I visited the start-up this week. They will hire out lifting aids to small foundries and repair shops, where people pick up castings, crates and canisters all day. They want a pneumatic upper-body exoskeleton: worn on the trunk, it raises both of the wearer's forearms by air power and takes the weight of the load. The first suits must be on users this season, and they expect 20 a year.

Each arm lifts 12 kg through at least 400 mm, in no more than 3 s. The load hangs at least 100 mm ahead of the hand, with 60 mm or more of adjustment for deep loads. Plan for 300,000 full lifts.

The shops are dry and have air at 7 to 10 bar, on couplers for a Nitto 20 profile plug. Nobody wants to charge anything.

If the wearer lets go of the control, hits a stop or loses the air line, the load stays up. An arm driven down may press on the hand with 100 N at most. An empty arm must take at least 1.5 s over its full travel.

The suit may weigh 16 kg. It needs 550 mm of room between its sides for the wearer's shoulders and upper arms, and it has to pass along a 1,000 mm aisle. It should suit waists of 850 to 1,050 mm and adjust by 80 mm for back length. With a helper it goes on and off without tools.

They can pay about €2,500 a suit, ex works. It will be built by a small steel fabricator with one welder, and there is no money for moulds or press tools.

**Design reasoning**

**What 12 kg asks of an elbow**

The load hangs from the end of a forearm lever. I set its longest reach at 545 mm from the elbow, so 118 N × 0.545 m = 64 N·m with the forearm level. The arm's own weight brings that to about 71 N·m, and getting it moving adds about 14. The other case is a stall, with the hook snagged and full pressure in the cylinder. That case sizes the frame.

**A cylinder above the forearm**

A cylinder could push from below. With the same stroke and the forearm level its pins would be about 670 mm apart, and the elbow is already 400 mm under the shoulders. The lower pivot would end up beside the shin, where the suit has no frame. So each cylinder hangs rod upward from a strut above and ahead of the shoulder, and pulls the forearm up.

Its lower pin sits 218 mm along the forearm. A 250 mm stroke moves the pins from 472 to 722 mm apart and swings the forearm from 13° above level to 58° below. The piston's own cushioned ends are the stops.

**Why 40 mm bore**

Lifting uses the rod side: (40² − 16²) × π/4 × 0.6 MPa = 633 N. The moment arm is 219 mm at level, which gives 139 N·m against the 85 needed. At the bottom the arm falls to 155 mm and the torque to 98 N·m, but the load's share is then only about 34.

A 32 mm bore with its 12 mm rod pulls 415 N, or 91 N·m at level. Seal friction takes about a tenth of that, and the 82 N·m left fall short of the 85. Both sizes are ISO 15552 stock, so I take the 40.

**Carrying the arms on shoulders and waist**

Moulded shoulder shells would need tools that nobody will pay for. Bought football shoulder pads already spread a load over the shoulders, so the frame bolts to a pair of them. A strip rolled over each shoulder joins pad and crossbar. Half the suit, a full load and a hand bearing down put about 70 + 118 + 200 N on it, say 400 N. At 22 × 6 mm the strip alone fails: 400 N × 135 mm over 132 mm³ is 409 MPa, against a yield of 355. A 20 mm deep gusset under it makes a T, and the stress drops to 60 MPa at the crossbar and about 130 MPa where the gusset thins to 6 mm.

Two full loads hang about 390 mm ahead of the shoulders' crest and pitch the frame forward with 2 × 118 N × 0.39 m = 92 N·m. Two back uprights reach down to a waist belt, about 360 mm below the middle of the pads' bolts, so the belt holds about 255 N. With both cylinders stalled it holds about 550 N. The belt is therefore woven polyester that does not stretch, and a separate elastic strap only draws it snug.

**One tube size, in steel**

A stall puts 138 N·m into each upright where it meets the crossbar. In 25 × 1.2 mm S355 tube that is 138,000 / 865 = 160 MPa, and an estimated 270 MPa at the weld's toes. Aluminium tube of 25 × 2 mm would be lighter but would bear 105 MPa, about all that 6061 keeps beside a weld. Steel also costs less and suits the fabricator.

Nearly all the frame is 25 mm square tube, sawn and welded in a jig. The crossbar has a 2 mm wall and takes the twist at 138,000 / (2 × 23² × 2) = 65 MPa. Small laser-cut gussets stiffen two corners on each side: the back of the upright's joint and the crotch between strut and upright.

**Six pivots, one boss**

Elbow, strut tip and cylinder lug all use the same turned boss with two flanged nylon bushes. At the strut tip each bush carries 317 N on 12 × 9 mm, or 2.9 MPa. The boss is TIG welded in, dressed flush and reamed afterwards, so weld distortion does not reach the seat. At elbow and strut a stainless sleeve 27.6 mm long sits in a 27.8 mm gap between two cheeks. The cheeks' inner faces are masked from the powder coat so that the sleeve still slips in. At the lug the cylinder maker's 12 mm clevis pin runs in the bushes.

**Hand and load end**

The grip stands 320 mm from the elbow, with the control lever just ahead of it. A 20 mm tube slides in the forearm and is pinned in one of four holes 25 mm apart, which puts the load 470 to 545 mm from the elbow. With a tube 25 mm shorter it would hang only 88 mm ahead of the hand at the bottom of the travel. A screw in a slot keeps the tube in while the pin is out. The load hangs on a short chain with a latched hook, so it stays plumb as the forearm tilts.

**Air that holds when it is cut off**

There is no battery, so every function is a valve. A regulator sets 6 bar. Each hand has a spring-centred lever valve with a closed centre: let go, and the air is trapped. A latching stop button beside the left grip dumps the supply. That takes the pilot pressure from a check valve on each upright, which shuts and holds the load. A lost air line does the same. A guarded button on each check valve bleeds the trapped air to set the load down.

Lowering pressure is reduced to 0.7 bar: 88 N × 0.22 m / 0.32 m = 61 N at the hand, to which the arm's own weight adds about 7 N·m / 0.32 m = 22 N. At 1 bar the two would come to 109 N. A soft-start valve feeds an empty arm through a needle until 3 bar builds up, and a throttle on the cylinder sets the loaded speed.

The 8 mm air tubes run behind crossbar and uprights, loop with slack behind and under each elbow, and are tied in a bundle under the forearm.

**Building and servicing twenty a year**

Plates are laser cut, tubes are sawn and drilled, and everything in the air circuit is bought. The order is: weld frame and arms, ream, mask and coat, then press in the bushes. The pads are marked from the finished frame and drilled, which absorbs their moulding tolerance. Forearms with their hand valves, cylinders, extensions, check valves, regulator and tubes follow, and the belt goes on last. A cylinder comes off with one bolt, one pin and its tubes. Each suit is leak tested, has its throttles and reducers set and locked, and is proof loaded with the stop tried under load.

**Check against the brief**

The model that follows does not yet have the dampers, the moved check valves and the longer extension and grip tubes named below. All these changes must be made before its release.

- **12 kg an arm:** met by calculation over the whole travel; each suit's proof load confirms it.
- **Lift of 400 mm:** met, with 505 mm at the shortest reach and 586 mm at the longest.
- **Lift within 3 s:** estimated at 2.2 s, to be tested.
- **Load ahead of the hand:** met as drawn, with 75 mm of adjustment, but with too little in hand. The shortest setting gives 150 mm with the forearm level. At the bottom it gives 150 × cos 58° + 25 × sin 58° = 101 mm, as the grip lies 25 mm under the forearm's middle. ISO 15552 lets the stroke run 2 mm over, which takes about 1.5 mm of that, so the extension must become a few millimetres longer.
- **300,000 lifts:** to be tested. The shortest weld life, where the back uprights meet the crossbar, is estimated at 410,000. With the load 25 mm nearer it would be 500,000, but the stress there is 7% higher, and life falls with its cube.
- **Load stays up:** missed if the tube at a cylinder's throttle comes off, until the check valves have moved. Otherwise to be tested on every suit.
- **100 N on the hand:** met by calculation, at 61 + 22 = 83 N with the forearm near level and the arm's weight counted. That leaves room for the dampers' weight; the push is to be measured at each grip.
- **Empty arm no faster than 1.5 s:** estimated at 2 s going up, to be tested both ways. Missed by an arm that suddenly loses its load, until it has its damper.
- **Air supply and nothing to charge:** met. The plug has the Nitto 20 profile, the regulator takes up to 10 bar and sets 6, below the shops' 7, and nothing is electric.
- **16 kg:** to be weighed. Adding up every piece gives about 14.3 kg, which leaves 1.7 for the two dampers.
- **550 mm inside:** met, with 633 mm between the elbow bolts' heads and 614 mm between the fork bolts' ends above the shoulders; soft tube loops behind the elbow reach some 10 mm further in than the elbow bolts.
- **1,000 mm aisle:** met, at about 860 mm over the air tubes.
- **Waist and back:** met, with about 800 to 1,100 mm of waist and 100 mm of back length in 25 mm steps.
- **On and off without tools:** to be tried on users with large heads. Nothing needs a tool: the belt closes with hook tape and the suit is lowered over the head.
- **€2,500:** not costed. Bought pads, stock cylinders, steel tube and the absence of moulds serve it, but parts, hours and dampers have to be priced before anyone can promise it.
- **First suits this season, 20 a year:** not shown. The changes above need a schedule, and the welder's hours for each suit must be added up.

Some weak spots remain, and the first two most need a cure. Trapped air is a spring, so an arm that suddenly lost 12 kg would jump by some 20°; loads must be set down before they are unhooked. Each cylinder needs a hydraulic damper beside it that checks only a fast rise, sized by cutting 12 kg loose from an unworn suit; it adds weight and cost. If the tube at a cylinder's throttle comes off, that arm sinks at its normal speed and the stop cannot halt it. The check valves must move from the uprights to the cylinders, between port and throttle, so that the stop holds the load whichever tube comes off. Their release buttons then no longer bleed through the throttle and need orifices of their own, or a loaded arm would drop; room and pilot tubes have to be worked out. The pads' soft rolls leave only about 130 mm at the neck and must give way for the head, or be unpicked. The grip has 95 mm clear of the forearm, which is tight for a large glove, so its tube must be cut longer.

design.py (build123d, millimetres) builds the pieces and their assembly, and ends with product, the parts list, where each made piece names the folder of its shop programs. Its other words: bodies: what moves as one, the first standing still; joins: how the copies of a body hold; joints: a tree, each at 0 in the pose drawn; holds_by: the pair that keeps a setting, or hand, or load; stops: copies that meet at the end of a range; loops: pins that close a linkage; springs: their two ends; cables: drawn only; order: each copy with the way it comes from, and how far; show: about six seconds of the product at work; stands: false if it is held, hung or bolted down; along: threaded on before the wire is fixed; window: a spring in windows of both bodies; bends: pressed aside as the other moves; in_place: wound, tied or threaded where it sits; yearly: how many are made in a year; spec: the ratings, loads, sizes and flows of such a product; drives: what moves each axis; tools: tool points with their payload. Part 1 of 4:

FILE: design.py
"""Pneumatic upper-body exoskeleton: a welded tube frame on shoulder pads and a waist belt, with one air cylinder at each elbow."""

import functools
import math
from collections import namedtuple

from build123d import *


RIGHT, LEFT = -1, 1  # the wearer's sides, as the sign of x
SIDES = (RIGHT, LEFT)
UP = (Align.CENTER, Align.CENTER, Align.MIN)
DOWN = (Align.CENTER, Align.CENTER, Align.MAX)

# Stock
S235, S355, STAINLESS, ALUMINIUM = "mild steel S235", "structural steel S355", "stainless steel 303", "aluminium 6061-T6"
Tube = namedtuple("Tube", "size wall r")  # EN 10305-5 precision tube: its tight corners let equal widths meet on their side walls
TUBE = 25
BAR_TUBE, ARM_TUBE = Tube(TUBE, 2, 2.5), Tube(TUBE, 1.2, 1.5)  # walls
FOREARM_TUBE, EXTENSION_TUBE = Tube(TUBE, 2, 2.5), Tube(20, 1.5, 2.5)  # they telescope, with the inside seam scarfed
PLATE, PLATE_BEND_R, CORNER_R = 3, 4, 3
M3_CLEAR, M6_CLEAR, M8_CLEAR = 3.4, 6.6, 8.5

# Frame
BAR_LENGTH, BAR_Z = 810, 997.5
ARM_X = 338  # from the middle to each arm's plane
UPRIGHT_LENGTH, UPRIGHT_RAKE = 400, 8
UPRIGHT_GUSSET_IN, UPRIGHT_GUSSET_RISE, UPRIGHT_GUSSET_DROP = 8, 21, 55  # inward of the arm's plane, up the crossbar's back, and down the upright's
UPRIGHT_GUSSET_TOP, UPRIGHT_GUSSET_DEPTH, UPRIGHT_GUSSET_TOE = 8, 14, 2  # how far it stands out at its top, at the joint and at its foot
STRUT_AT, STRUT_ANGLE = 70, 30  # down the upright and away from it
STRUT_REACH, STRUT_END = 300, 13  # to the top pivot, and past it
STRUT_GUSSET_REACH, STRUT_GUSSET_RISE, STRUT_GUSSET_TOE = 55, 21, 2  # along the strut, up the crossbar's front, and how far it stands out at both ends
STRUT_GUSSET_THROAT, STRUT_GUSSET_R, STRUT_GUSSET_SNIP = 26, 6, 10  # from the crotch to the corner of its free edges, their blend, and the snip that clears the bead and drains
ELBOW_AT, ELBOW_OUT, ELBOW_HEIGHT = 385, 48, 28  # down the upright, ahead of it, and the cheeks' height
BACK_X, BACK_RAKE, BACK_LENGTH = 100, 4, 565  # back uprights
BACK_BOLTS = (100, 165)  # down the back upright
WAIST_AT, WAIST_STEP, WAIST_STEPS = 490, 25, 2  # the belt's place down the back upright, and its steps up and down to suit the wearer's back
WAIST_LENGTH, WAIST_BAR_WIDTH, WAIST_BAR_THICK, WAIST_BOLT_PITCH = 2 * BACK_X + TUBE, 32, 6, 45
SPACER_D, SPACER_WALL, SPACER_HOLE, SPACER_LENGTH = 10, 1.5, 10.2, TUBE - ARM_TUBE.wall  # they keep the bolts from crushing the back frame
REGULATOR_X, REGULATOR_RISE, REGULATOR_OUT, REGULATOR_TILT = -196, 18, 28, 15  # rise: from the crossbar's middle to the bracket's corner; out: from there to the regulator
BRACKET_WIDTH, BRACKET_LEG, BRACKET_HOLE = 42, 28, 28.5  # M28 x 1 panel thread

# Pivots: elbow, strut and lug share one boss and one pair of bushes
BOSS_D, BOSS_PLAY, BOSS_BORE, BOSS_LEAD_IN = 18, 0.1, 14, 0.4  # 14 H7 for a 12 x 14 x 9 flanged bush
BOSS_WELD_CHAMFER, FOREARM_COUNTERSINK = 0.9, 19.5  # room for a TIG bead that is dressed flush
BUSH_BORE, BUSH_LENGTH, BUSH_FLANGE_D, BUSH_FLANGE, BUSH_PRESS = 12, 9, 20, 1, 0.06
PIVOT_END_PLAY = 0.6  # the tube's tolerance and its coat take up to 0.4 of it
SLEEVE_LENGTH = TUBE + 2 * BUSH_FLANGE + PIVOT_END_PLAY
PIVOT_GAP = SLEEVE_LENGTH + 0.2  # between the bare cheeks: the sleeve slips in, and the bolt then draws them on to it
SLEEVE_D, SLEEVE_BORE, SLEEVE_LEAD_IN, SLEEVE_CHAMFER = 11.95, 8.2, 0.5, 0.3

# Forearm: places along it count from the elbow
FOREARM_REACH = 392
FOREARM_TAIL = ELBOW_HEIGHT / 2  # no longer than the cheeks' radius, so that it can't shear past them
LUG_AT, LUG_RISE, LUG_END = 218, 32, 6.5  # its corners sweep R14.1, inside the throat of 15 that ISO 15552 gives an MP2 clevis
GRIP_AT, GRIP_LENGTH = 320, 120  # it leaves 28 for the fingers behind the valve's lever
PLUG_HEAD, PLUG_DEPTH, PLUG_PRESS = 4, 13, 0.08
LOCK_AT, LOCK_HOLE, LOCK_PITCH, LOCK_HOLES = 374, 6.5, 25, 4
EXTENSION_FROM, EXTENSION_LENGTH = 269, 240
KEEP_AT, KEEP_SLOT, KEEP_SCREW = 8, 5, 4  # a screw in the forearm runs in a slot under the extension, and keeps it in while the pin is out
TIP_WIDTH, TIP_LENGTH, TIP_FOOT = 25, 53, 26
TIP_HOLE_AT, TIP_HOLE, TIP_OUT = 36, 7, 14  # from the foot; out: from the forearm's middle to the leg's outer face
VALVE_AT, VALVE_DROP = 365, 63
VALVE_PLATE_TOP, VALVE_PLATE_WIDTH, VALVE_PLATE_NECK, VALVE_PLATE_SHOULDER = 9, 36, 28, 20
STOP_AT, STOP_OUT, STOP_HOLE = 342, 42, 22.5  # the stop button stands beside the left grip, in an IEC 60947 panel hole
STOP_BRACKET_WIDTH, STOP_BRACKET_LAP = 36, 8  # lap: past the forearm's middle
FOREARM_DROOP = {RIGHT: 13.5, LEFT: 45}

# Rod fork
FORK_PLATE, FORK_BASE, FORK_WIDTH, FORK_DROP, FORK_END, FORK_CORNER_R = 5, 6, 28, 52, 12, 6
FORK_WASHERS, FORK_LEDGE = 4, 3  # the ledge outside each cheek takes its weld

# ISO 15552 cylinder 40 x 250 and its MP2 rear clevis
BORE, ROD_D, STROKE, PRESSURE = 40, 16, 250, 6
BODY, BODY_R, BODY_LENGTH, COVER = 50, 5, 105 + STROKE, 30
BOLT_SQUARE, SPIGOT_D, REAR_SPIGOT = 38, 35, 4
NOSE_D, NOSE, NOSE_RIB, NOSE_RIB_HEIGHT = 32, 21, 5, 8
ROD_SHOULDER, ROD_THREAD, ROD_PITCH, ROD_THREAD_LENGTH, ROD_FLATS = 30, 12, 1.25, 24, 13
CHANNEL_WIDTH, CHANNEL_DEPTH, SLOT_WIDTH, SLOT_DEPTH, SLOT_PITCH = 14, 2, 4.5, 4, 14
PORT_X, PORT_AT, NEEDLE_X, NEEDLE_AT = -4, 15, 11, 19
PANEL_WIDTH, PANEL_DEPTH = 35, 0.5  # port and needle lie in a sunk panel between each cover's corner posts
PORT_FACE = BODY / 2 - PANEL_DEPTH
PLUG_IN, BUMPER, PISTON, SPEAR_D, SPEAR = 6, 2, 29, 20, 20
CUSHION_SEAL_AT, CUSHION_SEAL, BUMPER_FOOT = 33, 5, [(12, 0), (11.5, -1.5), (14.5, -1.5), (14, 0)]  # the foot is a dovetail, as radius and height
SLEEVE_BOLT_D, SLEEVE_BOLT_HEAD, SLEEVE_BOLT_SHANK = 9.5, 19, 27
CLEVIS_REACH, CLEVIS_BASE, CLEVIS_WIDTH, CLEVIS_GAP, CLEVIS_EAR_R, CLEVIS_PIN = 25, 9, 52, 28, 12, 12
CLEVIS_BOSS_R, CLEVIS_BOSS = 10, 1.5  # round the pin, on the outside of each ear
CLEVIS_SPARE = 15  # degrees of swing in hand at each end
PISTON_HOME = CLEVIS_REACH + COVER + PLUG_IN + BUMPER
ROD_LENGTH = CLEVIS_REACH + BODY_LENGTH + ROD_SHOULDER - PISTON_HOME  # from the piston's underside to the shoulder

# Air parts
G8, G8_PITCH, G4, G4_PITCH = 9.73, 0.907, 13.16, 1.337  # ISO 228 G1/8 and G1/4
HOSE, HOSE_LANE = 8, 4.2
FITTING_D, FITTING_HEIGHT, COLLAR = 14, 18.5, 2.5
ELBOW_FITTING_AXIS, ELBOW_FITTING_REACH, SUPPLY_ELBOW_TURN = 15, 21, 18
THROTTLE_AXIS, THROTTLE_REACH, THROTTLE_BANJO = 12, 25, 18
REDUCER_BANJO, REDUCER_HEIGHT, LOWERING_PRESSURE = 16, 46, 0.7  # behind the valve
SOFT_START_D, SOFT_START_HEIGHT, SOFT_START_THREAD, SOFT_START_PRESSURE = 15, 23, 5, 3  # behind the valve; its needle passes what a 0.6 hole does
FITTING_BORE, ORIFICE = 6, 1.2
EYELET_AT, EYELET_D, EYELET_LENGTH = (8.5, 7.5), 5, 13  # in the crook of an elbow fitting
STUD_LENGTH = {G8: 6, G4: 7}
VALVE_THICK, VALVE_DEPTH, VALVE_LENGTH, VALVE_HEAD, VALVE_CAP = 18, 27, 46, 26.5, 5
EXHAUST_PITCH, WORK_PORT_PITCH, VALVE_SCREW_Y, VALVE_SCREW_Z = 14, 16, 9.5, 18.5
VALVE_SINK_D, VALVE_SINK = 6, 1.7  # the mounting screws' heads lie sunk in the body
CAP_SCREW, CAP_SCREW_X, CAP_SCREW_DEPTH, NEEDLE_THREAD, GAUGE_ARBOR = 2.5, 6.5, 7, (5, 0.5), 1.5
LEVER_X, LEVER_Z, LEVER_ARM, LEVER_SWING = 14, 30, 10.6, 15
SPOOL_BORE, SPOOL_RINGS, SPOOL_SPRING = 8, (-21, -9.8, -6.2, 6.2, 9.8, 21), (37, 44.5)
SPOOL_STROKE = LEVER_ARM * math.sin(math.radians(LEVER_SWING))
REGULATOR_BODY, REGULATOR_PORTS, REGULATOR_PORT_Z, BONNET_FLANGE, REGULATOR_TOP = 36, 20, 30, 10, 42
BONNET_SCREW, BONNET_SCREW_LENGTH, BONNET_SCREW_SQUARE, BONNET_EAR = 3, 12, 28, 5  # four screws pass up through the bonnet's ears
POST_D, POST_HEIGHT, POST_RIB = 7, 14, 2.5  # into ribbed posts at the body's corners
STOP_BODY, STOP_NECK_D, STOP_NECK, STOP_STEM, STOP_KNOB_D, STOP_STROKE = (26, 30, 42), 22, 14, 6, 40, 6
STOP_WINDOWS, STOP_RINGS, STOP_TEE_TURN = (-18, -24, -30), (-26.6, -15.4, -9), 40  # inlet, outlet and dump, under the bracket
SUPPLY_TEE_AT, CHECK_AT, TEE_HALF = 140, 256, 21  # down the back of each upright
CHECK_BODY, CHECK_FOOT, CHECK_PILOT = (18, 18, 42), 9, 24  # foot: below the cylinder's port; pilot: the room that its piston takes above it
RELEASE_AT, RELEASE_D, RELEASE_GUARD, RELEASE_DEPTH, RELEASE_STROKE = 20, 10, 5, 10, 2  # the release button lies flush in its guard, above the cylinder's port
TIE_WIDTH, TIE_THICK = 4.8, 1.2
UPRIGHT_TIE_AT, FEED_TIE_AT, BAR_TIES, BUNDLE_AT, BUNDLE_OUT, BUNDLE_DROP = 330, 300, (-135, 150), 70, 12, 37

# Air tube runs: on the frame from the crossbar's middle, on the forearm as out, along and rise
FEED_RUN = [(-270, 34, 50), (-310, 34, 23), (-300, 26, -9), (-252, 17, -8), (-200, 21, 4)], [(-70, 20, 13), (0, 22, 27), (82, 22, 20)], [(240, 18, 5), (290, 19, -8), (328, 33, -42), (346, 48, -100), (358, 44, -190)]
CROSS_RUN, RIGHT_DROP = [(328, 28, -80), (304, 22, -41), (268, 19, -12), (225, 18, -5)], [(-200, 21, -5), (-270, 23, -24), (-324, 28, -72)]
SUPPLY_RUN = [(-5, 81, 171), (-15, 60, 232), (-8, 28, 298)]  # on the upright: out, back and down
LIFT_RUN = {RIGHT: [(-346, 111, -229), (-360, 88, -150), (-364, 48, -112), (-366, -5, -101), (-371, -85, -120)], LEFT: [(345, 107, -235), (363, 89, -193), (371, 24, -209), (351, -35, -282), (374, -70, -324)]}
LIFT_LOOP = {RIGHT: [(-372, -160, -140), (-370, -212, -146), (-354, -238, -120)], LEFT: [(391, -140, -341), (401, -185, -338), (389, -215, -311), (363, -228, -262), (341, -226, -218)]}
ELBOW_LOOP = {RIGHT: [(1, 83, 10), (1, 68, -49), (9, 4, -64)], LEFT: [(7, 94, 6), (5, 84, -48), (13, 13, -58)]}  # from the elbow: out, back and up
FEED_LOOP = [(20, 58, 34), (20, 108, -10), (16, 94, -61), (12, 37, -72)]  # the same for the tube to the stop button
SPARE_OUT, SPARE_TURN = (21, 13), 27  # the lowering tube's slack doubles back on both sides of that loop: how far out, and the radius of its turn
VALVE_RUNS = {
    RIGHT: {"supply": [(70, 380, -42), (88, 325, -4), (65, 248, -3), (40, 190, -8)], "lower": [(58, 316, -39), (52, 255, 4), (32, 190, 4)], "lift": [(66, 310, -52), (62, 250, -6), (41, 190, 4)]},
    LEFT: {"supply": [(71, 408, -44), (84, 418, -14), (80, 408, 10), (72, 386, 17)], "lower": [(70, 317, -88), (23, 279, -120), (-10, 230, -46)], "lift": [(63, 319, -97), (26, 278, -140), (-1, 225, -85)]},
}
STOP_RUNS = {"feed": [(17, 296, -78), (11, 239, -78), (8, 170, -68)], "return": [(39, 296, -72), (8, 273, -73), (4, 201, -42)]}
LOWER_LOOP = {RIGHT: [(30, 150, -2), (38, 215, 22), (52, 272, 38), (45, 315, 66), (14, 300, 82)], LEFT: [(22, 150, -16), (27, 222, 10), (33, 267, 34), (36, 304, 67), (23, 304, 97), (7, 270, 105)]}

# Load end
LOCK_PIN_D, LOCK_PIN_LENGTH, LOCK_PIN_HEAD, LOCK_PIN_OUT, BAIL_WIRE, BAIL_SWING = 6, 62, 8, 33, 2, 60
FERRULE_AT, FERRULE_TILT, FERRULE_LENGTH, FERRULE_THICK = (-27, 0, -2.5), 40, 8, 3.2  # crimped round the bail's two wires
SHACKLE_WIRE, SHACKLE_GAP, SHACKLE_INSIDE, SHACKLE_PIN, SHACKLE_EYE = 5, 11, 26, 6, 13
CHAIN_WIRE, CHAIN_PITCH, CHAIN_WIDTH = 5, 21, 17  # DIN 5685-A 5 x 21
CHAIN_LINKS, HOOK_WIRE, HOOK_EYE_R = 3, 6, 9
HOOK_SECTION, HOOK_NECK, HOOK_R, HOOK_DROP, HOOK_POINT = (9, 6), (6, -19), 28, 84, 20  # its throat takes a 36 handle; at 4 times the payload it bears 325 MPa
LATCH_AT, LATCH_LUG_R, LATCH_LUG, LATCH_RIVET, LATCH_HOLE = (-1, -25), 4, 3, 4, 4.1  # the latch turns on a lug inside the hook's neck
LATCH_LENGTH, LATCH_GAP, LATCH_SHEET, LATCH_WEB, LATCH_LIP = 50, 12, 0.8, 4.3, 2  # web: from the rivet to its inner face; lip: the flanges' height at the tip
LATCH_WIRE, LATCH_COIL_D, LATCH_COIL, LATCH_LEG, LATCH_PRESS = 0.6, 6, 3.8, 14, 0.25  # two coils of 5.3 turns, bent 30 degrees further than they sit: 13 N mm shut and 36 open, against 1 of the latch's weight
PAYLOAD = 12  # kg on each chain

# Shoulder pads: places on the flat blank count from the upper hoop bolt, x outward and y up over the shoulder
PAD_ORIGIN, PAD_YAW, PAD_TILT, PAD_SLOPE, PAD_TOP = (123, -280, BAR_Z - 121), 10, 19, 10, BAR_Z + 3
SHOULDER_AHEAD = 135  # from the crossbar to the shoulder's crest
ARCH, ARCH_FRONT_R, ARCH_BACK_R = 3, 115, 75
ARCH_NECK = [(22, 405), (19, 370), (18, 330), (13, 280), (2, 220), (-9, 170), (-17, 125), (-21, 94), (-28, 64), (-41, 35), (-56, 13)]
ARCH_FRONT = [(-66, -2), (-70, -24), (-67, -60), (-62, -87), (-48, -100), (-20, -103), (4, -102), (17, -94), (26, -70), (36, -33), (48, 4), (54, 36), (57, 62), (65, 81), (78, 101), (87, 130), (98, 180)]
ARCH_BACK = [(112, 230), (124, 280), (133, 322), (148, 373), (170, 440), (175, 470), (163, 491), (135, 508), (102, 523), (80, 522), (63, 506), (32, 445)]
CUSHION_COVER, CUSHION_FOAM, CUSHION_LINING, BOLT_POCKET_D = 2, 15, 1, 19
CUSHION = CUSHION_COVER + CUSHION_FOAM + CUSHION_LINING
BINDING, BINDING_LIP, BINDING_CLOTH = 6, 4, 0.6  # how far it bulges, laps, and stands proud
CUSHION_NECK = [(14, 400), (14, 350), (10, 290), (0, 230), (-11, 170), (-20, 120), (-28, 85), (-41, 55), (-60, 32)]  # over the shoulders the pads leave 180 for the head, and their soft rolls 130
CUSHION_FRONT = [(-76, 19), (-82, -2), (-80, -40), (-75, -82), (-62, -107), (-25, -114), (20, -114), (55, -108), (71, -87), (78, -50), (82, -8), (90, 22), (107, 47), (119, 80), (126, 126), (134, 180)]
CUSHION_BACK = [(146, 230), (158, 280), (169, 330), (186, 390), (210, 460), (212, 495), (195, 518), (150, 543), (105, 561), (78, 554), (55, 520), (15, 445)]
NECK_ROLL_D, NECK_ROLL_CLOTH, NECK_ROLL_OUT, NECK_ROLL_FLANGE = 22, 1, 9, 24
NECK_ROLL_ROWS = [(0, 0.3), (0.02, 0.7), (0.06, 0.95), *((k / 12, 1) for k in range(2, 11)), (0.94, 0.95), (0.98, 0.7), (1, 0.3)]  # share of its length, and of its diameter
TRIM_WIDTH, TRIM_THICK, TRIM_SEAM = 16, 3, 11
CAP_STRAP_EDGE, CAP_STRAP_OUT, CAP_STRAP_THICK = ARCH_FRONT[-5:], 6, 1.5  # what is left of the strap that held the shoulder cap
HOOP_WIDTH, HOOP_THICK, HOOP_SLANT, HOOP_R, HOOP_END, HOOP_BOLT_PITCH, HOOP_LAP = 22, 6, 6, 124, 56, 35, 22
GUSSET_LENGTH, GUSSET_ROOT, GUSSET_KNEE, GUSSET_RIB, GUSSET_BLEND_R = 130, 20, 70, 6, 100  # under each hoop, 2 clear of the arch
SHOULDER_LOAD = 400  # N: half the suit with a stalled cylinder, or with a payload and a hand bearing down. Hoop and gusset then bear 60 MPa at the crossbar and 130 at the knee
LACE_HOLES, LACE_HOLE = [(-54, -19), (-52, -47), (-49, -73)], 6
BACK_LACE_HOLES = [(46, 440), (59, 465), (72, 490)]
PAD_RIVETS = [(3, -86), (20, -17), (31, 22), (23, 46), (26, 72), (70, 110), (78, 154)]
BACK_RIVETS = [(92, 232), (50, 250), (118, 350), (152, 465), (96, 505)]
RIVET_D, RIVET_HOLE, SMALL_RIVET_D, SMALL_RIVET_HOLE = 5, 5.2, 3, 3.2
KEEPER_AT, KEEPER_LENGTH, KEEPER_WIDTH, KEEPER_THICK, KEEPER_RIVET_PITCH, KEEPER_SLOT = (-25, -84), 38, 19, 1, 28, (18, 4.5)
PAD_STRAP_AT, PAD_STRAP_WIDTH, PAD_STRAP_SPAN, PAD_STRAP_RISE, PAD_STRAP_THICK, PAD_STRAP_TAIL = (-27, -38), 20, 44, 5, 1.5, 8
WEBBING_AT, WEBBING_WIDTH, WEBBING_LENGTH, WEBBING_THICK, WEBBING_RIVET_PITCH = (48, 134), 34, 78, 2, 44

# Belt
BELT_HEIGHT, BELT_THICK, STRAP_HEIGHT, STRAP_THICK = 150, 3, 100, 2  # the belt is woven polyester, which doesn't stretch, and keeps the frame from pitching; the elastic strap only draws it snug
BELT_LOAD = 550  # N on the waist bar with both cylinders stalled; two payloads ask 255. Half of it passes through the belt's 120 cm2 of hook tape, which hold 840
STAY_WIDTH, STAY_THICK, FRONT_STAY_ANGLE, SIDE_STAY_ANGLE = 12, 2, 28, 80  # round the front curves; the belt's hook tape runs as far as the front stay
WAIST_WIDTH, WAIST_DEPTH, WAIST_BACK_R, WAIST_FRONT_R = 340, 244, 110, 130  # inside the belt
BAND_END, BAND_TAIL, LOOP_ANGLE = 20, 5, 70  # the left ends pass the middle by so much, and the loop tape runs so far round the right side
TUCK_ANGLE = 60  # the right ends run on under the left ones, for a lap of 200 and waists of 800 to 1100
TAPE_LENGTH, TAPE_HEIGHT, TAPE_THICK = 50, 96, 1
CLAMP_LENGTH, CLAMP_WIDTH, STUD_D, STUD_HEIGHT = 112, 50, 6, 25  # its studs are clinched in flush
LUMBAR_HEIGHT, LUMBAR_THICK = 100, 12  # one pad covers the whole clamp

# Dress form in its shirt: height above its foot, half width, front, back
FORM_Z = BAR_Z - 670
TORSO = [(0, 180, -298, -61), (45, 178, -299, -66), (90, 166, -300, -78), (135, 162, -300, -79), (190, 162, -297, -76), (245, 163, -294, -71), (300, 175, -294, -60), (360, 184, -295, -53), (420, 189, -296, -51), (480, 195, -287, -52), (530, 203, -272, -54), (570, 206, -257, -58), (600, 202, -241, -64), (622, 184, -224, -72), (638, 140, -210, -82), (648, 75, -200, -92)]
SLEEVE = [(330, 224, 36, 56), (400, 216, 36, 60), (480, 204, 33, 58), (550, 190, 28, 52), (595, 176, 18, 38)]  # height, middle, half width, half depth
SLEEVE_Y, NECK_FOOT, NECK_TILT, NECK_D, NECK_FOOT_D, NECK_HEIGHT = -140, (3, -188, 602), 32, 98, 128, 78

WASHERS = {5: (5.3, 15, 1), 6: (6.4, 12, 1.6), 8: (8.4, 16, 1.6), 12: (13, 24, 2.5)}  # bore, outside, thickness
LARGE_WASHER, SPRING_WASHER = (6.4, 18, 1.6), (3.2, 7, 0.5)
NYLON_NUTS = {6: (10, 5.2, 7), 8: (13, 6.8, 9.2)}  # flats, hexagon's height, height
BUTTON_HEADS = {2.5: (4.7, 1.3, 1.5), 3: (5.7, 1.65, 2), 4: (7.6, 2.2, 2.5), 6: (10.5, 3.3, 4), 8: (14, 4.4, 5)}  # diameter, height, key


def sin(angle):
    return math.sin(math.radians(angle))


def cos(angle):
    return math.cos(math.radians(angle))


# ---------------------------------------------------------------- layout

X = Vector(1, 0, 0)
ALONG_X, FLIP = Rot(Y=90), Rot(X=180)
FORWARD, BACKWARD = Rot(X=90), Rot(X=-90)


def point(place, *at):
    return (place * Pos(*at)).position


def heading(place, *way):
    return (point(place, *way) - place.position).normalized()


def outward(side):
    """Turns z to point along x, toward that side."""
    return Rot(Y=90 * side)


def member(origin, way):
    """A tube's place in a side plane: z along it, y across the wearer."""
    return Location(Plane(origin, X.cross(way), way))


def upright_place(side):
    return member((side * ARM_X, 0, BAR_Z - TUBE / 2), Vector(0, sin(UPRIGHT_RAKE), -cos(UPRIGHT_RAKE)))


def upright_gusset_place(side):
    """Where the back faces of crossbar and upright meet: x runs backward, and y up."""
    under = TUBE / 2 * (1 - math.tan(math.radians(UPRIGHT_RAKE / 2)))
    return Pos(side * (ARM_X - UPRIGHT_GUSSET_IN) - PLATE / 2, TUBE / 2, BAR_Z - under) * Location(Plane.YZ)


def strut_place(side):
    lean = UPRIGHT_RAKE + STRUT_ANGLE
    return member(point(upright_place(side), -TUBE / 2, 0, STRUT_AT), Vector(0, -sin(lean), cos(lean)))


CROTCH_AT = STRUT_AT - TUBE / 2 / sin(STRUT_ANGLE)


def strut_gusset_place(side, flank):
    """In the crotch of strut and upright, flush with one of their flanks: x runs forward, and y up the upright."""
    return upright_place(side) * Location(Plane((-TUBE / 2, flank * (TUBE - PLATE) / 2, CROTCH_AT), (-1, 0, 0), (0, -1, 0))) * Pos(0, 0, -PLATE / 2)


def back_place(side):
    return member((side * BACK_X, 0, BAR_Z - TUBE / 2), Vector(0, -sin(BACK_RAKE), -cos(BACK_RAKE)))


def elbow_point(side):
    return point(upright_place(side), -ELBOW_OUT, 0, ELBOW_AT)


def top_point(side):
    return point(strut_place(side), 0, 0, STRUT_REACH)


def forearm_place(side):
    """At the elbow: the forearm runs along -y."""
    return Pos(elbow_point(side)) * Rot(X=FOREARM_DROOP[side])


def lug_point(side):
    return point(forearm_place(side), 0, -LUG_AT, LUG_RISE)


def cylinder_place(side):
    """At the clevis pin: the rod points along z, the ports face -y."""
    return Location(Plane(lug_point(side), X, top_point(side) - lug_point(side)))


PINS_SHUT = PISTON_HOME + ROD_LENGTH + FORK_WASHERS * WASHERS[12][2] + FORK_DROP


def rod_out(side):
    return (top_point(side) - lug_point(side)).length - PINS_SHUT


def droop_at(out):
    """The forearm's angle below level when the rod is that far out."""
    stay, crank = top_point(LEFT) - elbow_point(LEFT), math.hypot(LUG_AT, LUG_RISE)
    between = math.acos((stay.length**2 + crank**2 - (PINS_SHUT + out) ** 2) / (2 * stay.length * crank))
    return math.degrees(between - math.atan2(stay.Z, -stay.Y) + math.atan2(LUG_RISE, LUG_AT))


def handed(side):
    """Turns the right arm's fittings half round for the left arm."""
    return Rot(Z=0 if side == RIGHT else 180)


WAIST_HOLES = [WAIST_AT + k * WAIST_STEP for k in range(-WAIST_STEPS, WAIST_STEPS + 1)]
WAIST_BOLTS = (-WAIST_BOLT_PITCH, 0, WAIST_BOLT_PITCH)
EXTENSION_HOLES = [LOCK_AT - EXTENSION_FROM + k * LOCK_PITCH for k in range(LOCK_HOLES)]
EXTENSION_OUT = EXTENSION_FROM + EXTENSION_LENGTH - FOREARM_REACH
KEEP_PLAY, KEEP_TRAVEL = (KEEP_SLOT - KEEP_SCREW) / 2, EXTENSION_OUT + 1
FORK_SPAN = PIVOT_GAP + 2 * (FORK_PLATE + FORK_LEDGE)
TIP_LINE = [(TIP_FOOT - TIP_OUT, PLATE / 2), (PLATE / 2 - TIP_OUT, PLATE / 2), (PLATE / 2 - TIP_OUT, TIP_LENGTH)], [PLATE_BEND_R + PLATE / 2]
BRACKET_LINE = [(BRACKET_WIDTH / 2, -PLATE / 2), (-REGULATOR_OUT, -PLATE / 2), (-REGULATOR_OUT - BRACKET_LEG * sin(REGULATOR_TILT), -PLATE / 2 - BRACKET_LEG * cos(REGULATOR_TILT))], [PLATE_BEND_R + PLATE / 2]
VALVE_PORTS = [Pos(0, -VALVE_DEPTH / 2, k * EXHAUST_PITCH) * FORWARD for k in (-1, 0, 1)] + [Pos(0, VALVE_DEPTH / 2, k * WORK_PORT_PITCH / 2) * BACKWARD for k in (-1, 1)]
ELBOW_MOUTH, BANJO_MOUTH = Pos(ELBOW_FITTING_REACH, 0, ELBOW_FITTING_AXIS) * ALONG_X, Pos(THROTTLE_REACH, 0, THROTTLE_AXIS) * ALONG_X
MOUTH_TURNS = {"top": FLIP, "bottom": Location(), "branch": ALONG_X}  # of a tee
CHECK_MOUTHS = {"pilot": FLIP * Pos(0, 0, TEE_HALF + CHECK_PILOT), "valve": Pos(0, 0, TEE_HALF), "cylinder": ALONG_X * Pos(0, 0, TEE_HALF)}
RELEASE = Pos(CHECK_BODY[0] - FITTING_D / 2 + RELEASE_GUARD, 0, -RELEASE_AT) * ALONG_X
CAP_SCREWS = [Pos(k * CAP_SCREW_X, 0, -VALVE_LENGTH / 2) * FLIP for k in (-1, 1)]
BONNET_CORNERS = list(GridLocations(BONNET_SCREW_SQUARE, BONNET_SCREW_SQUARE, 2, 2))
STOP_PORTS = [Pos(0, 0, z) * turn * Pos(0, 0, size / 2) for z, turn, size in zip(STOP_WINDOWS, (BACKWARD, ALONG_X, FORWARD), (STOP_BODY[1], STOP_BODY[0], STOP_BODY[1]))]
LATCH_PIVOT, LATCH_GRIP = Pos(LATCH_AT[0], 0, LATCH_AT[1]), LATCH_GAP + 2 * LATCH_SHEET + 0.2


def latch_angle(way, web):
    """From plumb, when that face of the latch's web meets the inside of the hook's point (-1) or back (1)."""
    reach = way * (HOOK_R - HOOK_SECTION[0] / 2) - LATCH_AT[0]
    return math.degrees(math.asin(reach / math.hypot(LATCH_LENGTH, web)) + math.atan2(web, LATCH_LENGTH))


LATCH_SHUT, LATCH_OPEN = latch_angle(-1, LATCH_WEB + LATCH_SHEET), latch_angle(1, LATCH_WEB)
LATCH_SWING = round(LATCH_OPEN - LATCH_SHUT, 1)


# ---------------------------------------------------------------- rolled sheet

Bend = namedtuple("Bend", "centre axis normal way radius angle length")
Layer = namedtuple("Layer", "depth thickness outline inset openings")


class RolledSheet:
    """A sheet whose outer face starts on the XY plane and is rolled on to each of the given planes in turn."""

    def __init__(self, thickness, *rolls, lift=0):
        self.thickness, self.flats, self.bends = thickness, [Plane.XY.offset(lift)], []
        for face, radius in rolls:
            flat = self.flats[-1]
            axis = flat.z_dir.cross(face.z_dir).normalized()
            way, angle = axis.cross(flat.z_dir), flat.z_dir.get_angle(face.z_dir)
            under = flat.origin - flat.z_dir * radius
            centre = under + way * (((face.origin - under).dot(face.z_dir) - radius) / way.dot(face.z_dir))
            length = math.radians(angle) * (radius - thickness / 2)
            self.bends.append(Bend(centre, axis, flat.z_dir, way, radius, angle, length))
            turn = Axis((0, 0, 0), axis)
            self.flats.append(Plane(centre + (flat.origin - way * length - centre).rotate(turn, angle), flat.x_dir.rotate(turn, angle), face.z_dir))

    def at(self, x, y):
        """The tangent plane at a place of the flat blank."""
        for flat, bend in zip(self.flats, self.bends):
            spot = flat.origin + flat.x_dir * x + flat.y_dir * y
            run = (spot - bend.centre).dot(bend.way)
            if run <= 0:
                return Plane(spot, flat.x_dir, flat.z_dir)
            if run < bend.length:
                turn, angle = Axis((0, 0, 0), bend.axis), bend.angle * run / bend.length
                return Plane(bend.centre + (spot - bend.way * run - bend.centre).rotate(turn, angle), flat.x_dir.rotate(turn, angle), flat.z_dir.rotate(turn, angle))
        flat = self.flats[-1]
        return Plane(flat.origin + flat.x_dir * x + flat.y_dir * y, flat.x_dir, flat.z_dir)

    def spot(self, x, y, height=0):
        plane = self.at(x, y)
        return plane.origin + plane.z_dir * height

    def core(self, block, depth):
        """What lies in the block deeper than that under the outer face."""
        for flat in self.flats:
            block = block.split(flat.offset(-depth), Keep.BOTTOM)
        for bend in self.bends:
            ridge = bend.centre + (bend.normal + bend.way * math.tan(math.radians(bend.angle / 2))) * (bend.radius - depth)
            block = block.fillet(bend.radius - depth, [min(block.edges(), key=lambda edge: (edge.center() - ridge).cross(bend.axis).length)])
        return block

    def cut_out(self, outline, block, start, end, inset=0):
        """The layer between two depths, trimmed that far inside a flat outline."""
        layer = self.core(block, start).cut(self.core(block, end))
        rims = []
        for depth in (start - 1, end + 1):
            curves = []
            for edge in outline.edges():
                steps = max(4, round(edge.length / 6))
                spots = [edge @ (k / steps) + (edge % (k / steps)).rotate(Axis.Z, 90) * inset for k in range(steps + 1)]
                curves.append(Edge.make_spline([self.spot(p.X, p.Y, -depth) for p in spots], parameters=list(range(steps + 1))))
            rims.append(Wire(curves))
        parts = layer.split(Shell.make_loft(rims, ruled=True), Keep.ALL)
        return next(solid for solid in parts if solid.is_inside(self.spot(0, 0, -(start + end) / 2)))


def pad_place(side):
    x, y, z = PAD_ORIGIN
    return Pos(side * x, y, z) * Rot(Z=side * PAD_YAW) * Rot(X=90 - PAD_TILT)


def pad_plane(origin, normal):
    """A plane of the product, as the left pad sees it."""
    back = pad_place(LEFT).inverse()
    return Plane(point(back, *origin), z_dir=heading(back, *normal))


ARCH_SHEET = RolledSheet(
    ARCH,
    (pad_plane((PAD_ORIGIN[0], 0, PAD_TOP), (sin(PAD_SLOPE), 0, cos(PAD_SLOPE))), ARCH_FRONT_R),
    (pad_plane(point(back_place(LEFT), -TUBE / 2, 0, 0), (0, cos(BACK_RAKE), -sin(BACK_RAKE))), ARCH_BACK_R),
)
HOOP_SHEET = RolledSheet(HOOP_THICK, (pad_plane((0, 0, BAR_Z + TUBE / 2 + HOOP_THICK), (0, 0, 1)), HOOP_R), lift=HOOP_THICK)
SLANT = Rot(Z=-HOOP_SLANT)
HOOP_BOLTS = [tuple(point(SLANT, 0, -k * HOOP_BOLT_PITCH, 0))[:2] for k in (0, 1)]
HOOP_TAIL = pad_place(LEFT) * Location(HOOP_SHEET.flats[-1]) * SLANT
HOOP_REACH = round((HOOP_LAP - TUBE / 2 - HOOP_TAIL.position.Y) / heading(HOOP_TAIL, 0, 1, 0).Y)
PAD_BOLTS = [tuple(ARCH_SHEET.flats[-1].to_local_coords(point(pad_place(LEFT).inverse() * back_place(LEFT), -TUBE / 2, 0, at)))[:2] for at in BACK_BOLTS]
KEEPER_PLACE, PAD_STRAP_PLACE = Pos(*KEEPER_AT) * SLANT, Pos(*PAD_STRAP_AT) * SLANT
KEEPER_RIVETS = [tuple(point(KEEPER_PLACE, k * KEEPER_RIVET_PITCH / 2, 0, 0))[:2] for k in (-1, 1)]
WEBBING_ARC, WEBBING_RIVET_ARC = (math.degrees(run / (ARCH_FRONT_R - ARCH / 2)) for run in (WEBBING_LENGTH, WEBBING_RIVET_PITCH))
WEBBING_TURN = Rot(Z=-ARCH_SHEET.bends[0].way.get_angle(Vector(0, 1, 0)))
WEBBING_RIVETS = [tuple(point(Pos(*WEBBING_AT) * WEBBING_TURN, 0, k * WEBBING_RIVET_PITCH / 2, 0))[:2] for k in (-1, 1)]


def on_pad(side, at, turn=Location()):
    """On a pad's outer face at a place of its blank, with z pointing out of it."""
    plane = Plane(Location(ARCH_SHEET.at(*at)) * turn)
    (x, y, z), (a, b, c), (l, m, n) = plane.origin, plane.x_dir, plane.z_dir
    return pad_place(side) * Location(Plane((side * x, y, z), (a, side * b, side * c), (side * l, m, n)))


def gusset_place(side):
    """Under the middle of a hoop, against the crossbar: x runs forward along the hoop, and y up."""
    way = heading(HOOP_TAIL, 0, -1, 0)
    under = point(HOOP_TAIL, 0, 0, -HOOP_THICK)
    root = under + way * ((-TUBE / 2 - way.X * HOOP_THICK / 2 - under.Y) / way.Y)
    ahead = Vector(side * way.X, way.Y)
    return Location(Plane((side * root.X, root.Y, root.Z), ahead, ahead.cross(Vector(0, 0, 1)))) * Pos(0, 0, -HOOP_THICK / 2)


def pad_block():
    """The stock from which the rolled layers are cut: one shoulder's room."""
    return pad_place(LEFT).inverse() * Solid.make_box(275, 480, 400, Plane((-10, -420, BAR_Z - 320)))


def smooth_outline(points):
    return Wire([Edge.make_spline(points, periodic=True)])


def round_holes(*rows):
    """Holes of the flat, as places and diameter."""
    with BuildSketch() as holes:
        for places, d in rows:
            with Locations(*places):
                Circle(d / 2)
    return holes.sketch


def arch_blank():
    with BuildSketch() as openings:
        add(round_holes((HOOP_BOLTS + PAD_BOLTS, M6_CLEAR), (LACE_HOLES + BACK_LACE_HOLES, LACE_HOLE), (PAD_RIVETS + BACK_RIVETS + WEBBING_RIVETS, RIVET_HOLE), (KEEPER_RIVETS, SMALL_RIVET_HOLE)))
        with Locations(KEEPER_PLACE):
            SlotOverall(*KEEPER_SLOT)
        with Locations(PAD_STRAP_PLACE):
            with GridLocations(0, PAD_STRAP_SPAN - PAD_STRAP_THICK, 1, 2):
                SlotCenterToCenter(PAD_STRAP_WIDTH, ARCH + 1)
    return Layer(0, ARCH, smooth_outline(ARCH_NECK + ARCH_FRONT + ARCH_BACK), 0, openings.sketch.faces())


def cushion_outline():
    return smooth_outline(CUSHION_NECK + CUSHION_FRONT + CUSHION_BACK)


def cushion_blank(depth, thickness, *holes):
    """The bolt heads lie sunk in the cushion."""
    return Layer(depth, thickness, cushion_outline(), BINDING, round_holes((HOOP_BOLTS + PAD_BOLTS, BOLT_POCKET_D), *holes).faces())


def cover_blank():
    return cushion_blank(ARCH, CUSHION_COVER, (PAD_RIVETS + BACK_RIVETS, RIVET_HOLE))


def foam_blank():
    return cushion_blank(ARCH + CUSHION_COVER, CUSHION_FOAM)


def lining_blank():
    return cushion_blank(ARCH + CUSHION - CUSHION_LINING, CUSHION_LINING)


def hoop_blank():
    with BuildSketch() as blank:
        with Locations(SLANT * Pos(0, (HOOP_REACH - HOOP_END) / 2)):
            RectangleRounded(HOOP_WIDTH, HOOP_REACH + HOOP_END, 2)
    return Layer(0, HOOP_THICK, blank.sketch.wire(), 0, round_holes((HOOP_BOLTS, M6_CLEAR)).faces())


# ---------------------------------------------------------------- frame


def square_tube(stock, length, start=0, end=0):
    """A length of square tube along z; start and end are the mitres of its cuts."""
    size, wall, r = stock
    with BuildPart() as tube:
        with BuildSketch(Plane.XY.offset(-size)):
            RectangleRounded(size, size, r)
            RectangleRounded(size - 2 * wall, size - 2 * wall, r - wall, mode=Mode.SUBTRACT)
        extrude(amount=length + 2 * size)
        split(bisect_by=Plane((0, 0, 0), z_dir=(-sin(start), 0, cos(start))), keep=Keep.TOP)
        split(bisect_by=Plane((0, 0, length), z_dir=(-sin(end), 0, cos(end))), keep=Keep.BOTTOM)
    return tube.part


def band(plane, corners, radii, thickness, width):
    """A strip of that width about the plane, along a line of corners with these middle radii."""
    with BuildPart() as strip:
        with BuildSketch(plane):
            with BuildLine() as middle:
                FilletPolyline(*corners, radius=radii)
            trace(middle.line, thickness)
        extrude(amount=width / 2, both=True)
    return strip.part


def make_crossbar():
    return square_tube(BAR_TUBE, BAR_LENGTH)


def make_upright():
    return square_tube(ARM_TUBE, UPRIGHT_LENGTH, start=UPRIGHT_RAKE)


def make_upright_gusset():
    """It bridges the back of the joint between upright and crossbar, and keeps the crossbar's section square under the arm's moment."""
    x, y = UPRIGHT_GUSSET_DROP * sin(UPRIGHT_RAKE), -UPRIGHT_GUSSET_DROP * cos(UPRIGHT_RAKE)
    corners = [(UPRIGHT_GUSSET_DEPTH, 0), (UPRIGHT_GUSSET_TOP, UPRIGHT_GUSSET_RISE)]
    with BuildPart() as gusset:
        with BuildSketch() as outline:
            Polygon((0, UPRIGHT_GUSSET_RISE), (0, 0), (x, y), (x + UPRIGHT_GUSSET_TOE, y), *corners)
            fillet([outline.vertices().sort_by_distance(corner)[0] for corner in corners], CORNER_R)
        extrude(amount=PLATE)
    return gusset.part


def make_strut():
    with BuildPart() as strut:
        add(square_tube(ARM_TUBE, STRUT_REACH + STRUT_END, start=STRUT_ANGLE - 90))
        with Locations(Pos(0, 0, STRUT_REACH) * FORWARD):
            Hole(BOSS_D / 2)
    return strut.part


def make_strut_gusset():
    """One on each flank ties the strut's side wall to the upright's and to the crossbar, so that the cylinder can't prise their crotch open."""
    knee = CROTCH_AT + TUBE / 2 * math.tan(math.radians(UPRIGHT_RAKE / 2))
    strut, middle, crossbar = Rot(Z=-STRUT_ANGLE), Rot(Z=-STRUT_ANGLE / 2), Pos(0, knee) * Rot(Z=UPRIGHT_RAKE)
    on_strut = [point(strut, 0, STRUT_GUSSET_SNIP), *(point(strut, out, STRUT_GUSSET_REACH) for out in (0, -STRUT_GUSSET_TOE))]
    on_crossbar = [point(crossbar, out, STRUT_GUSSET_RISE) for out in (STRUT_GUSSET_TOE, 0)]
    throat = point(middle, 0, STRUT_GUSSET_THROAT)
    with BuildPart() as gusset:
        with BuildSketch() as outline:
            Polygon(*on_strut, throat, *on_crossbar, (0, knee), (0, STRUT_GUSSET_SNIP))
            fillet(outline.vertices().sort_by_distance(throat)[0], STRUT_GUSSET_R)
        extrude(amount=PLATE)
    return gusset.part


def make_back_upright():
    with BuildPart() as upright:
        add(square_tube(ARM_TUBE, BACK_LENGTH, start=-BACK_RAKE))
        with Locations(*[Pos(0, 0, at) * ALONG_X for at in (*BACK_BOLTS, *WAIST_HOLES)]):
            Hole(M6_CLEAR / 2)
            Cylinder(SPACER_HOLE / 2, TUBE, align=UP, mode=Mode.SUBTRACT)
    return upright.part


def make_waist_bar():
    with BuildPart() as bar:
        with BuildSketch():
            Rectangle(WAIST_LENGTH, WAIST_BAR_WIDTH)
        extrude(amount=WAIST_BAR_THICK)
        with Locations(*[(x, 0) for x in (-BACK_X, *WAIST_BOLTS, BACK_X)]):
            Hole(M6_CLEAR / 2)
    return bar.part


def make_spacer():
    with BuildPart() as spacer:
        with BuildSketch():
            Circle(SPACER_D / 2)
            Circle(SPACER_D / 2 - SPACER_WALL, mode=Mode.SUBTRACT)
        extrude(amount=SPACER_LENGTH)
    return spacer.part


def rolled_layer(sheet, layer):
    """One sheet of the left pad or its hoop, cut flat and rolled over the shoulder."""
    punches = []
    for opening in layer.openings:
        x, y, _ = opening.center()
        plane = sheet.at(x, y).offset(1 - layer.depth)
        punches.append(Solid.extrude(plane * Pos(-x, -y) * opening, plane.z_dir * -(layer.thickness + 2)))
    with BuildPart() as piece:
        add(sheet.cut_out(layer.outline, pad_block(), layer.depth, layer.depth + layer.thickness, layer.inset))
        add(punches, mode=Mode.SUBTRACT)
    return piece.part


@functools.cache
def make_left_hoop():
    return rolled_layer(HOOP_SHEET, hoop_blank())


def make_right_hoop():
    return mirror(make_left_hoop(), Plane.YZ)


def make_hoop_gusset():
    """It makes a T of the hoop, from the crossbar at x = 0 to the shoulder's crest."""
    with BuildPart() as gusset:
        with BuildSketch() as outline:
            Polygon((0, 0), (0, -GUSSET_ROOT), (GUSSET_KNEE, -GUSSET_RIB), (GUSSET_LENGTH, -GUSSET_RIB), (GUSSET_LENGTH, 0))
            fillet(outline.vertices().sort_by_distance((GUSSET_KNEE, -GUSSET_RIB))[0], GUSSET_BLEND_R)
            fillet(outline.vertices().sort_by_distance((GUSSET_LENGTH, -GUSSET_RIB))[0], CORNER_R)
        extrude(amount=HOOP_THICK)
    return gusset.part


def make_elbow_base():
    with BuildPart() as base:
        with BuildSketch():
            Rectangle(ELBOW_HEIGHT, PIVOT_GAP)
        extrude(amount=PLATE)
    return base.part


def make_elbow_cheek():
    with BuildPart() as cheek:
        with BuildSketch():
            Circle(ELBOW_HEIGHT / 2)
            Rectangle(ELBOW_OUT - TUBE / 2, ELBOW_HEIGHT, align=(Align.MIN, Align.CENTER))
            Circle(M8_CLEAR / 2, mode=Mode.SUBTRACT)
        extrude(amount=PLATE)
    return cheek.part

def make_regulator_bracket():
    """The shelf's top lies on z = 0 about the regulator's axis; the leg hangs behind the crossbar."""
    with BuildPart() as bracket:
        add(band(Plane.YZ, *BRACKET_LINE, PLATE, BRACKET_WIDTH))
        fillet(bracket.edges().filter_by(Axis.Z).group_by(Axis.Y)[-1], CORNER_R)
        Hole(BRACKET_HOLE / 2)
    return bracket.part


def make_pivot_boss():
    with BuildPart() as boss:
        Cylinder((BOSS_D - BOSS_PLAY) / 2, TUBE)
        chamfer(boss.edges().filter_by(GeomType.CIRCLE), BOSS_WELD_CHAMFER)
        Hole(BOSS_BORE / 2)
        chamfer(boss.edges().filter_by(GeomType.CIRCLE).sort_by(SortBy.RADIUS)[:2], BOSS_LEAD_IN)
    return boss.part


def make_pivot_sleeve():
    with BuildPart() as sleeve:
        Cylinder(SLEEVE_D / 2, SLEEVE_LENGTH)
        chamfer(sleeve.edges().filter_by(GeomType.CIRCLE), SLEEVE_LEAD_IN)
        Hole(SLEEVE_BORE / 2)
        chamfer(sleeve.edges().filter_by(GeomType.CIRCLE).sort_by(SortBy.RADIUS)[:2], SLEEVE_CHAMFER)
    return sleeve.part


# ---------------------------------------------------------------- forearm and fork


def make_forearm():
    with BuildPart() as forearm:
        add(square_tube(FOREARM_TUBE, FOREARM_TAIL + FOREARM_REACH))
        with Locations(*[Pos(side * TUBE / 2, 0, FOREARM_TAIL) * outward(side) for side in SIDES]):
            CounterSinkHole(BOSS_D / 2, FOREARM_COUNTERSINK / 2, TUBE / 2, counter_sink_angle=90)
        with Locations(Pos(0, 0, FOREARM_TAIL + LOCK_AT) * ALONG_X):
            Hole(LOCK_HOLE / 2)
        with Locations(Pos(0, -TUBE / 2, FOREARM_TAIL + EXTENSION_FROM + KEEP_AT) * FORWARD):
            Hole(KEEP_SCREW / 2, TUBE / 2)  # tapped M4
    return forearm.part


def make_lug():
    """Its end is notched round the boss, which lies six sevenths deep in it."""
    with BuildPart() as lug:
        add(square_tube(FOREARM_TUBE, LUG_RISE - TUBE / 2 + LUG_END))
        with Locations(Pos(0, 0, LUG_RISE - TUBE / 2) * ALONG_X):
            Hole(BOSS_D / 2)
    return lug.part


def make_grip():
    return square_tube(ARM_TUBE, GRIP_LENGTH)


def make_valve_plate():
    """About the valve's middle, x forward and y up."""
    rear, top, foot = -VALVE_PLATE_NECK / 2, VALVE_DROP + VALVE_PLATE_TOP, -VALVE_LENGTH / 2 - 2
    front, shoulder = rear + VALVE_PLATE_WIDTH, VALVE_DROP - TUBE / 2
    with BuildPart() as plate:
        with BuildSketch() as outline:
            Polygon((rear, foot), (-rear, foot), (-rear, shoulder - VALVE_PLATE_SHOULDER), (front, shoulder), (front, top), (rear, top))
            fillet(outline.vertices(), 2)
            with Locations((LOCK_AT - VALVE_AT, VALVE_DROP)):
                Circle(LOCK_HOLE / 2 + 0.5, mode=Mode.SUBTRACT)
            with Locations((-VALVE_SCREW_Y, VALVE_SCREW_Z), (-VALVE_SCREW_Y, -VALVE_SCREW_Z)):
                Circle(M3_CLEAR / 2, mode=Mode.SUBTRACT)
        extrude(amount=PLATE)
    return plate.part


def make_stop_bracket():
    """About the stop button, x outward."""
    with BuildPart() as bracket:
        with BuildSketch():
            Circle(STOP_BRACKET_WIDTH / 2)
            Rectangle(STOP_OUT + STOP_BRACKET_LAP, STOP_BRACKET_WIDTH, align=(Align.MAX, Align.CENTER))
            Circle(STOP_HOLE / 2, mode=Mode.SUBTRACT)
        extrude(amount=PLATE)
    return bracket.part


def make_extension():
    with BuildPart() as extension:
        add(square_tube(EXTENSION_TUBE, EXTENSION_LENGTH))
        with Locations(*[Pos(0, 0, at) * ALONG_X for at in EXTENSION_HOLES]):
            Hole(LOCK_HOLE / 2)
        with BuildSketch(Plane.XZ):
            with Locations((0, KEEP_AT + KEEP_TRAVEL / 2)):
                SlotCenterToCenter(KEEP_TRAVEL, KEEP_SLOT, rotation=90)
        extrude(amount=EXTENSION_TUBE.size, mode=Mode.SUBTRACT)
    return extension.part


def make_tip():
    """The foot closes the extension's end on z = 0; the leg runs on along z."""
    with BuildPart() as tip:
        add(band(Plane.XZ, *TIP_LINE, PLATE, TIP_WIDTH))
        fillet(tip.edges().filter_by(Axis.X).group_by(Axis.Z)[-1], CORNER_R)
        with Locations(Pos(0, 0, TIP_HOLE_AT) * ALONG_X):
            Hole(TIP_HOLE / 2)
    return tip.part


def make_fork_base():
    """It screws down on the rod's washers and the thin nut jams it: together they hold one diameter of thread."""
    with BuildPart() as base:
        with BuildSketch():
            Rectangle(FORK_SPAN, FORK_WIDTH)
        extrude(amount=FORK_BASE)
        Hole(ROD_THREAD / 2)  # tapped M12 x 1.25 for the ISO 15552 rod end
    return base.part


def make_fork_cheek():
    with BuildPart() as cheek:
        with BuildSketch() as outline:
            with Locations((-FORK_END, 0)):
                Rectangle(FORK_END + FORK_DROP - FORK_BASE, FORK_WIDTH, align=(Align.MIN, Align.CENTER))
            fillet(outline.vertices().group_by(Axis.X)[0], FORK_CORNER_R)
            Circle(M8_CLEAR / 2, mode=Mode.SUBTRACT)
        extrude(amount=FORK_PLATE)
    return cheek.part


# ---------------------------------------------------------------- shoulder pads, bought


@functools.cache
def make_left_arch():
    return rolled_layer(ARCH_SHEET, arch_blank())


def make_right_arch():
    return mirror(make_left_arch(), Plane.YZ)


@functools.cache
def make_left_cushion_cover():
    return rolled_layer(ARCH_SHEET, cover_blank())


def make_right_cushion_cover():
    return mirror(make_left_cushion_cover(), Plane.YZ)


@functools.cache
def make_left_cushion_foam():
    return rolled_layer(ARCH_SHEET, foam_blank())


def make_right_cushion_foam():
    return mirror(make_left_cushion_foam(), Plane.YZ)


@functools.cache
def make_left_cushion_lining():
    return rolled_layer(ARCH_SHEET, lining_blank())


def make_right_cushion_lining():
    return mirror(make_left_cushion_lining(), Plane.YZ)


def edging(edge, stations, skin, slot):
    """A profile laid along an edge of the flat pad; its skin and its slot are given as inset and height."""
    sections = []
    for at in stations:
        middle, inward = edge @ at, (edge % at).rotate(Axis.Z, 90)
        outer, inner = ([ARCH_SHEET.spot(*tuple(middle + inward * across)[:2], height) for across, height in half] for half in (skin, [skin[-1], *slot, skin[0]]))
        sections.append(Wire([Edge.make_spline(outer), *(Edge.make_line(a, b) for a, b in zip(inner, inner[1:]))]))
    with BuildPart() as strip:
        add(Solid.make_loft(sections))
    return strip.part


@functools.cache
def make_left_binding():
    """A padded cloth binding round the cushion; its ends meet at the back of the neck."""
    top, under, lip = -ARCH, -ARCH - CUSHION, BINDING + BINDING_LIP
    skin = [(lip, top + BINDING_CLOTH), (BINDING / 2, top - 1.5), (0, top - CUSHION / 2), (BINDING / 2, under + 1.5), (lip, under - BINDING_CLOTH)]
    slot = [(lip, under), (BINDING, under), (BINDING, top), (lip, top)]
    return edging(cushion_outline().edge(), [0.001 + 0.998 * k / 120 for k in range(121)], skin, slot)


def make_right_binding():
    return mirror(make_left_binding(), Plane.YZ)


def edge_plane(points, at, out, depth):
    """Across an edge of the flat pad, that far outside it and under the outer face, with x toward the pad."""
    edge = Edge.make_spline(points)
    inward = (edge % at).rotate(Axis.Z, 90)
    spot = edge @ at - inward * out
    sheet = ARCH_SHEET.at(spot.X, spot.Y).offset(-depth)
    across = sheet.x_dir * inward.X + sheet.y_dir * inward.Y
    return Plane(sheet.origin, across, across.cross(sheet.z_dir))


def neck_roll_plane(at):
    return edge_plane(CUSHION_NECK[1:], at, NECK_ROLL_OUT, ARCH + CUSHION + NECK_ROLL_CLOTH / 2)


@functools.cache
def make_left_neck_foam():
    with BuildPart() as core:
        for at, share in NECK_ROLL_ROWS[:-1]:
            with BuildSketch(neck_roll_plane(at)):
                Circle(share * NECK_ROLL_D / 2 - NECK_ROLL_CLOTH)
        loft()
    return core.part


def make_right_neck_foam():
    return mirror(make_left_neck_foam(), Plane.YZ)


@functools.cache
def make_left_neck_roll():
    """A cloth sleeve round its foam, gathered behind the neck, with a flange by which it is sewn to the lining."""
    core = make_left_neck_foam()
    with BuildPart() as roll:
        for at, share in NECK_ROLL_ROWS:
            with BuildSketch(neck_roll_plane(at)):
                Circle(share * NECK_ROLL_D / 2)
                Rectangle(NECK_ROLL_OUT + NECK_ROLL_FLANGE, NECK_ROLL_CLOTH, align=(Align.MIN, Align.CENTER))
        loft()
        add(core, mode=Mode.SUBTRACT)
    return roll.part


def make_right_neck_roll():
    return mirror(make_left_neck_roll(), Plane.YZ)


@functools.cache
def make_left_neck_trim():
    """A rubber channel over the arch's neck edge, with the furrow of its seam."""
    edge = Edge.make_spline(ARCH_NECK, tangents=[Vector(ARCH_NECK[1]) - Vector(ARCH_BACK[-1]), Vector(ARCH_FRONT[0]) - Vector(ARCH_NECK[-2])])
    skin = [(TRIM_SEAM - 1, TRIM_THICK), (TRIM_SEAM / 2, TRIM_THICK), (0, TRIM_THICK), (-TRIM_THICK, -ARCH / 2), (0, -ARCH - 1), (TRIM_WIDTH / 4, -ARCH - 1)]
    seam = [(TRIM_WIDTH, TRIM_THICK / 2), (TRIM_SEAM + 1, TRIM_THICK), (TRIM_SEAM, TRIM_THICK - 1)]
    return edging(edge, [k / 30 for k in range(31)], skin, [(TRIM_WIDTH / 4, -ARCH), (0, -ARCH), (0, 0), (TRIM_WIDTH, 0), *seam])


def make_right_neck_trim():
    return mirror(make_left_neck_trim(), Plane.YZ)


@functools.cache
def make_left_cap_strap():
    """Cut off along the arch's outer edge."""
    with BuildPart() as strap:
        for k in range(13):
            with BuildSketch(edge_plane(CAP_STRAP_EDGE, k / 12, CAP_STRAP_OUT / 2, ARCH - CAP_STRAP_THICK / 2)):
                Rectangle(CAP_STRAP_OUT, CAP_STRAP_THICK)
        loft()
    return strap.part


def make_right_cap_strap():
    return mirror(make_left_cap_strap(), Plane.YZ)


def make_slot_plate():
    with BuildPart() as plate:
        with BuildSketch():
            RectangleRounded(KEEPER_LENGTH, KEEPER_WIDTH, 0.4 * KEEPER_WIDTH)
            SlotOverall(*KEEPER_SLOT, mode=Mode.SUBTRACT)
            with GridLocations(KEEPER_RIVET_PITCH, 0, 2, 1):
                Circle(SMALL_RIVET_HOLE / 2, mode=Mode.SUBTRACT)
        extrude(amount=KEEPER_THICK)
    return plate.part


def pad_strap_line():
    """Through both slots of the arch, with its tails turned in under it."""
    half, top, under = (PAD_STRAP_SPAN - PAD_STRAP_THICK) / 2, PAD_STRAP_RISE - PAD_STRAP_THICK / 2, -ARCH - PAD_STRAP_THICK / 2 - 0.2
    return [(PAD_STRAP_TAIL - half, under), (-half, under), (-half, top), (half, top), (half, under), (half - PAD_STRAP_TAIL, under)], [1.5 * PAD_STRAP_THICK] * 4


def make_pad_strap():
    return band(Plane.YZ, *pad_strap_line(), PAD_STRAP_THICK, PAD_STRAP_WIDTH)


def make_webbing():
    """It lies on the arch's front roll; its middle is at the origin."""
    with BuildPart() as webbing:
        with BuildSketch(Plane.YZ):
            with BuildLine() as middle:
                CenterArc((0, -ARCH_FRONT_R), ARCH_FRONT_R + WEBBING_THICK / 2, 90 - WEBBING_ARC / 2, WEBBING_ARC)
            trace(middle.line, WEBBING_THICK)
        extrude(amount=WEBBING_WIDTH / 2, both=True)
        with Locations(*[Pos(0, 0, -ARCH_FRONT_R) * Rot(X=k * WEBBING_RIVET_ARC / 2) * Pos(0, 0, ARCH_FRONT_R) for k in (-1, 1)]):
            Cylinder(RIVET_HOLE / 2, 4 * WEBBING_THICK, mode=Mode.SUBTRACT)
    return webbing.part


# ---------------------------------------------------------------- belt

BELT_LAP = BELT_THICK + 2 * TAPE_THICK
STRAP_LAP = BELT_LAP + STRAP_THICK + 2 * TAPE_THICK
STAYS = [(LEFT, FRONT_STAY_ANGLE), (LEFT, SIDE_STAY_ANGLE), (RIGHT, SIDE_STAY_ANGLE)]
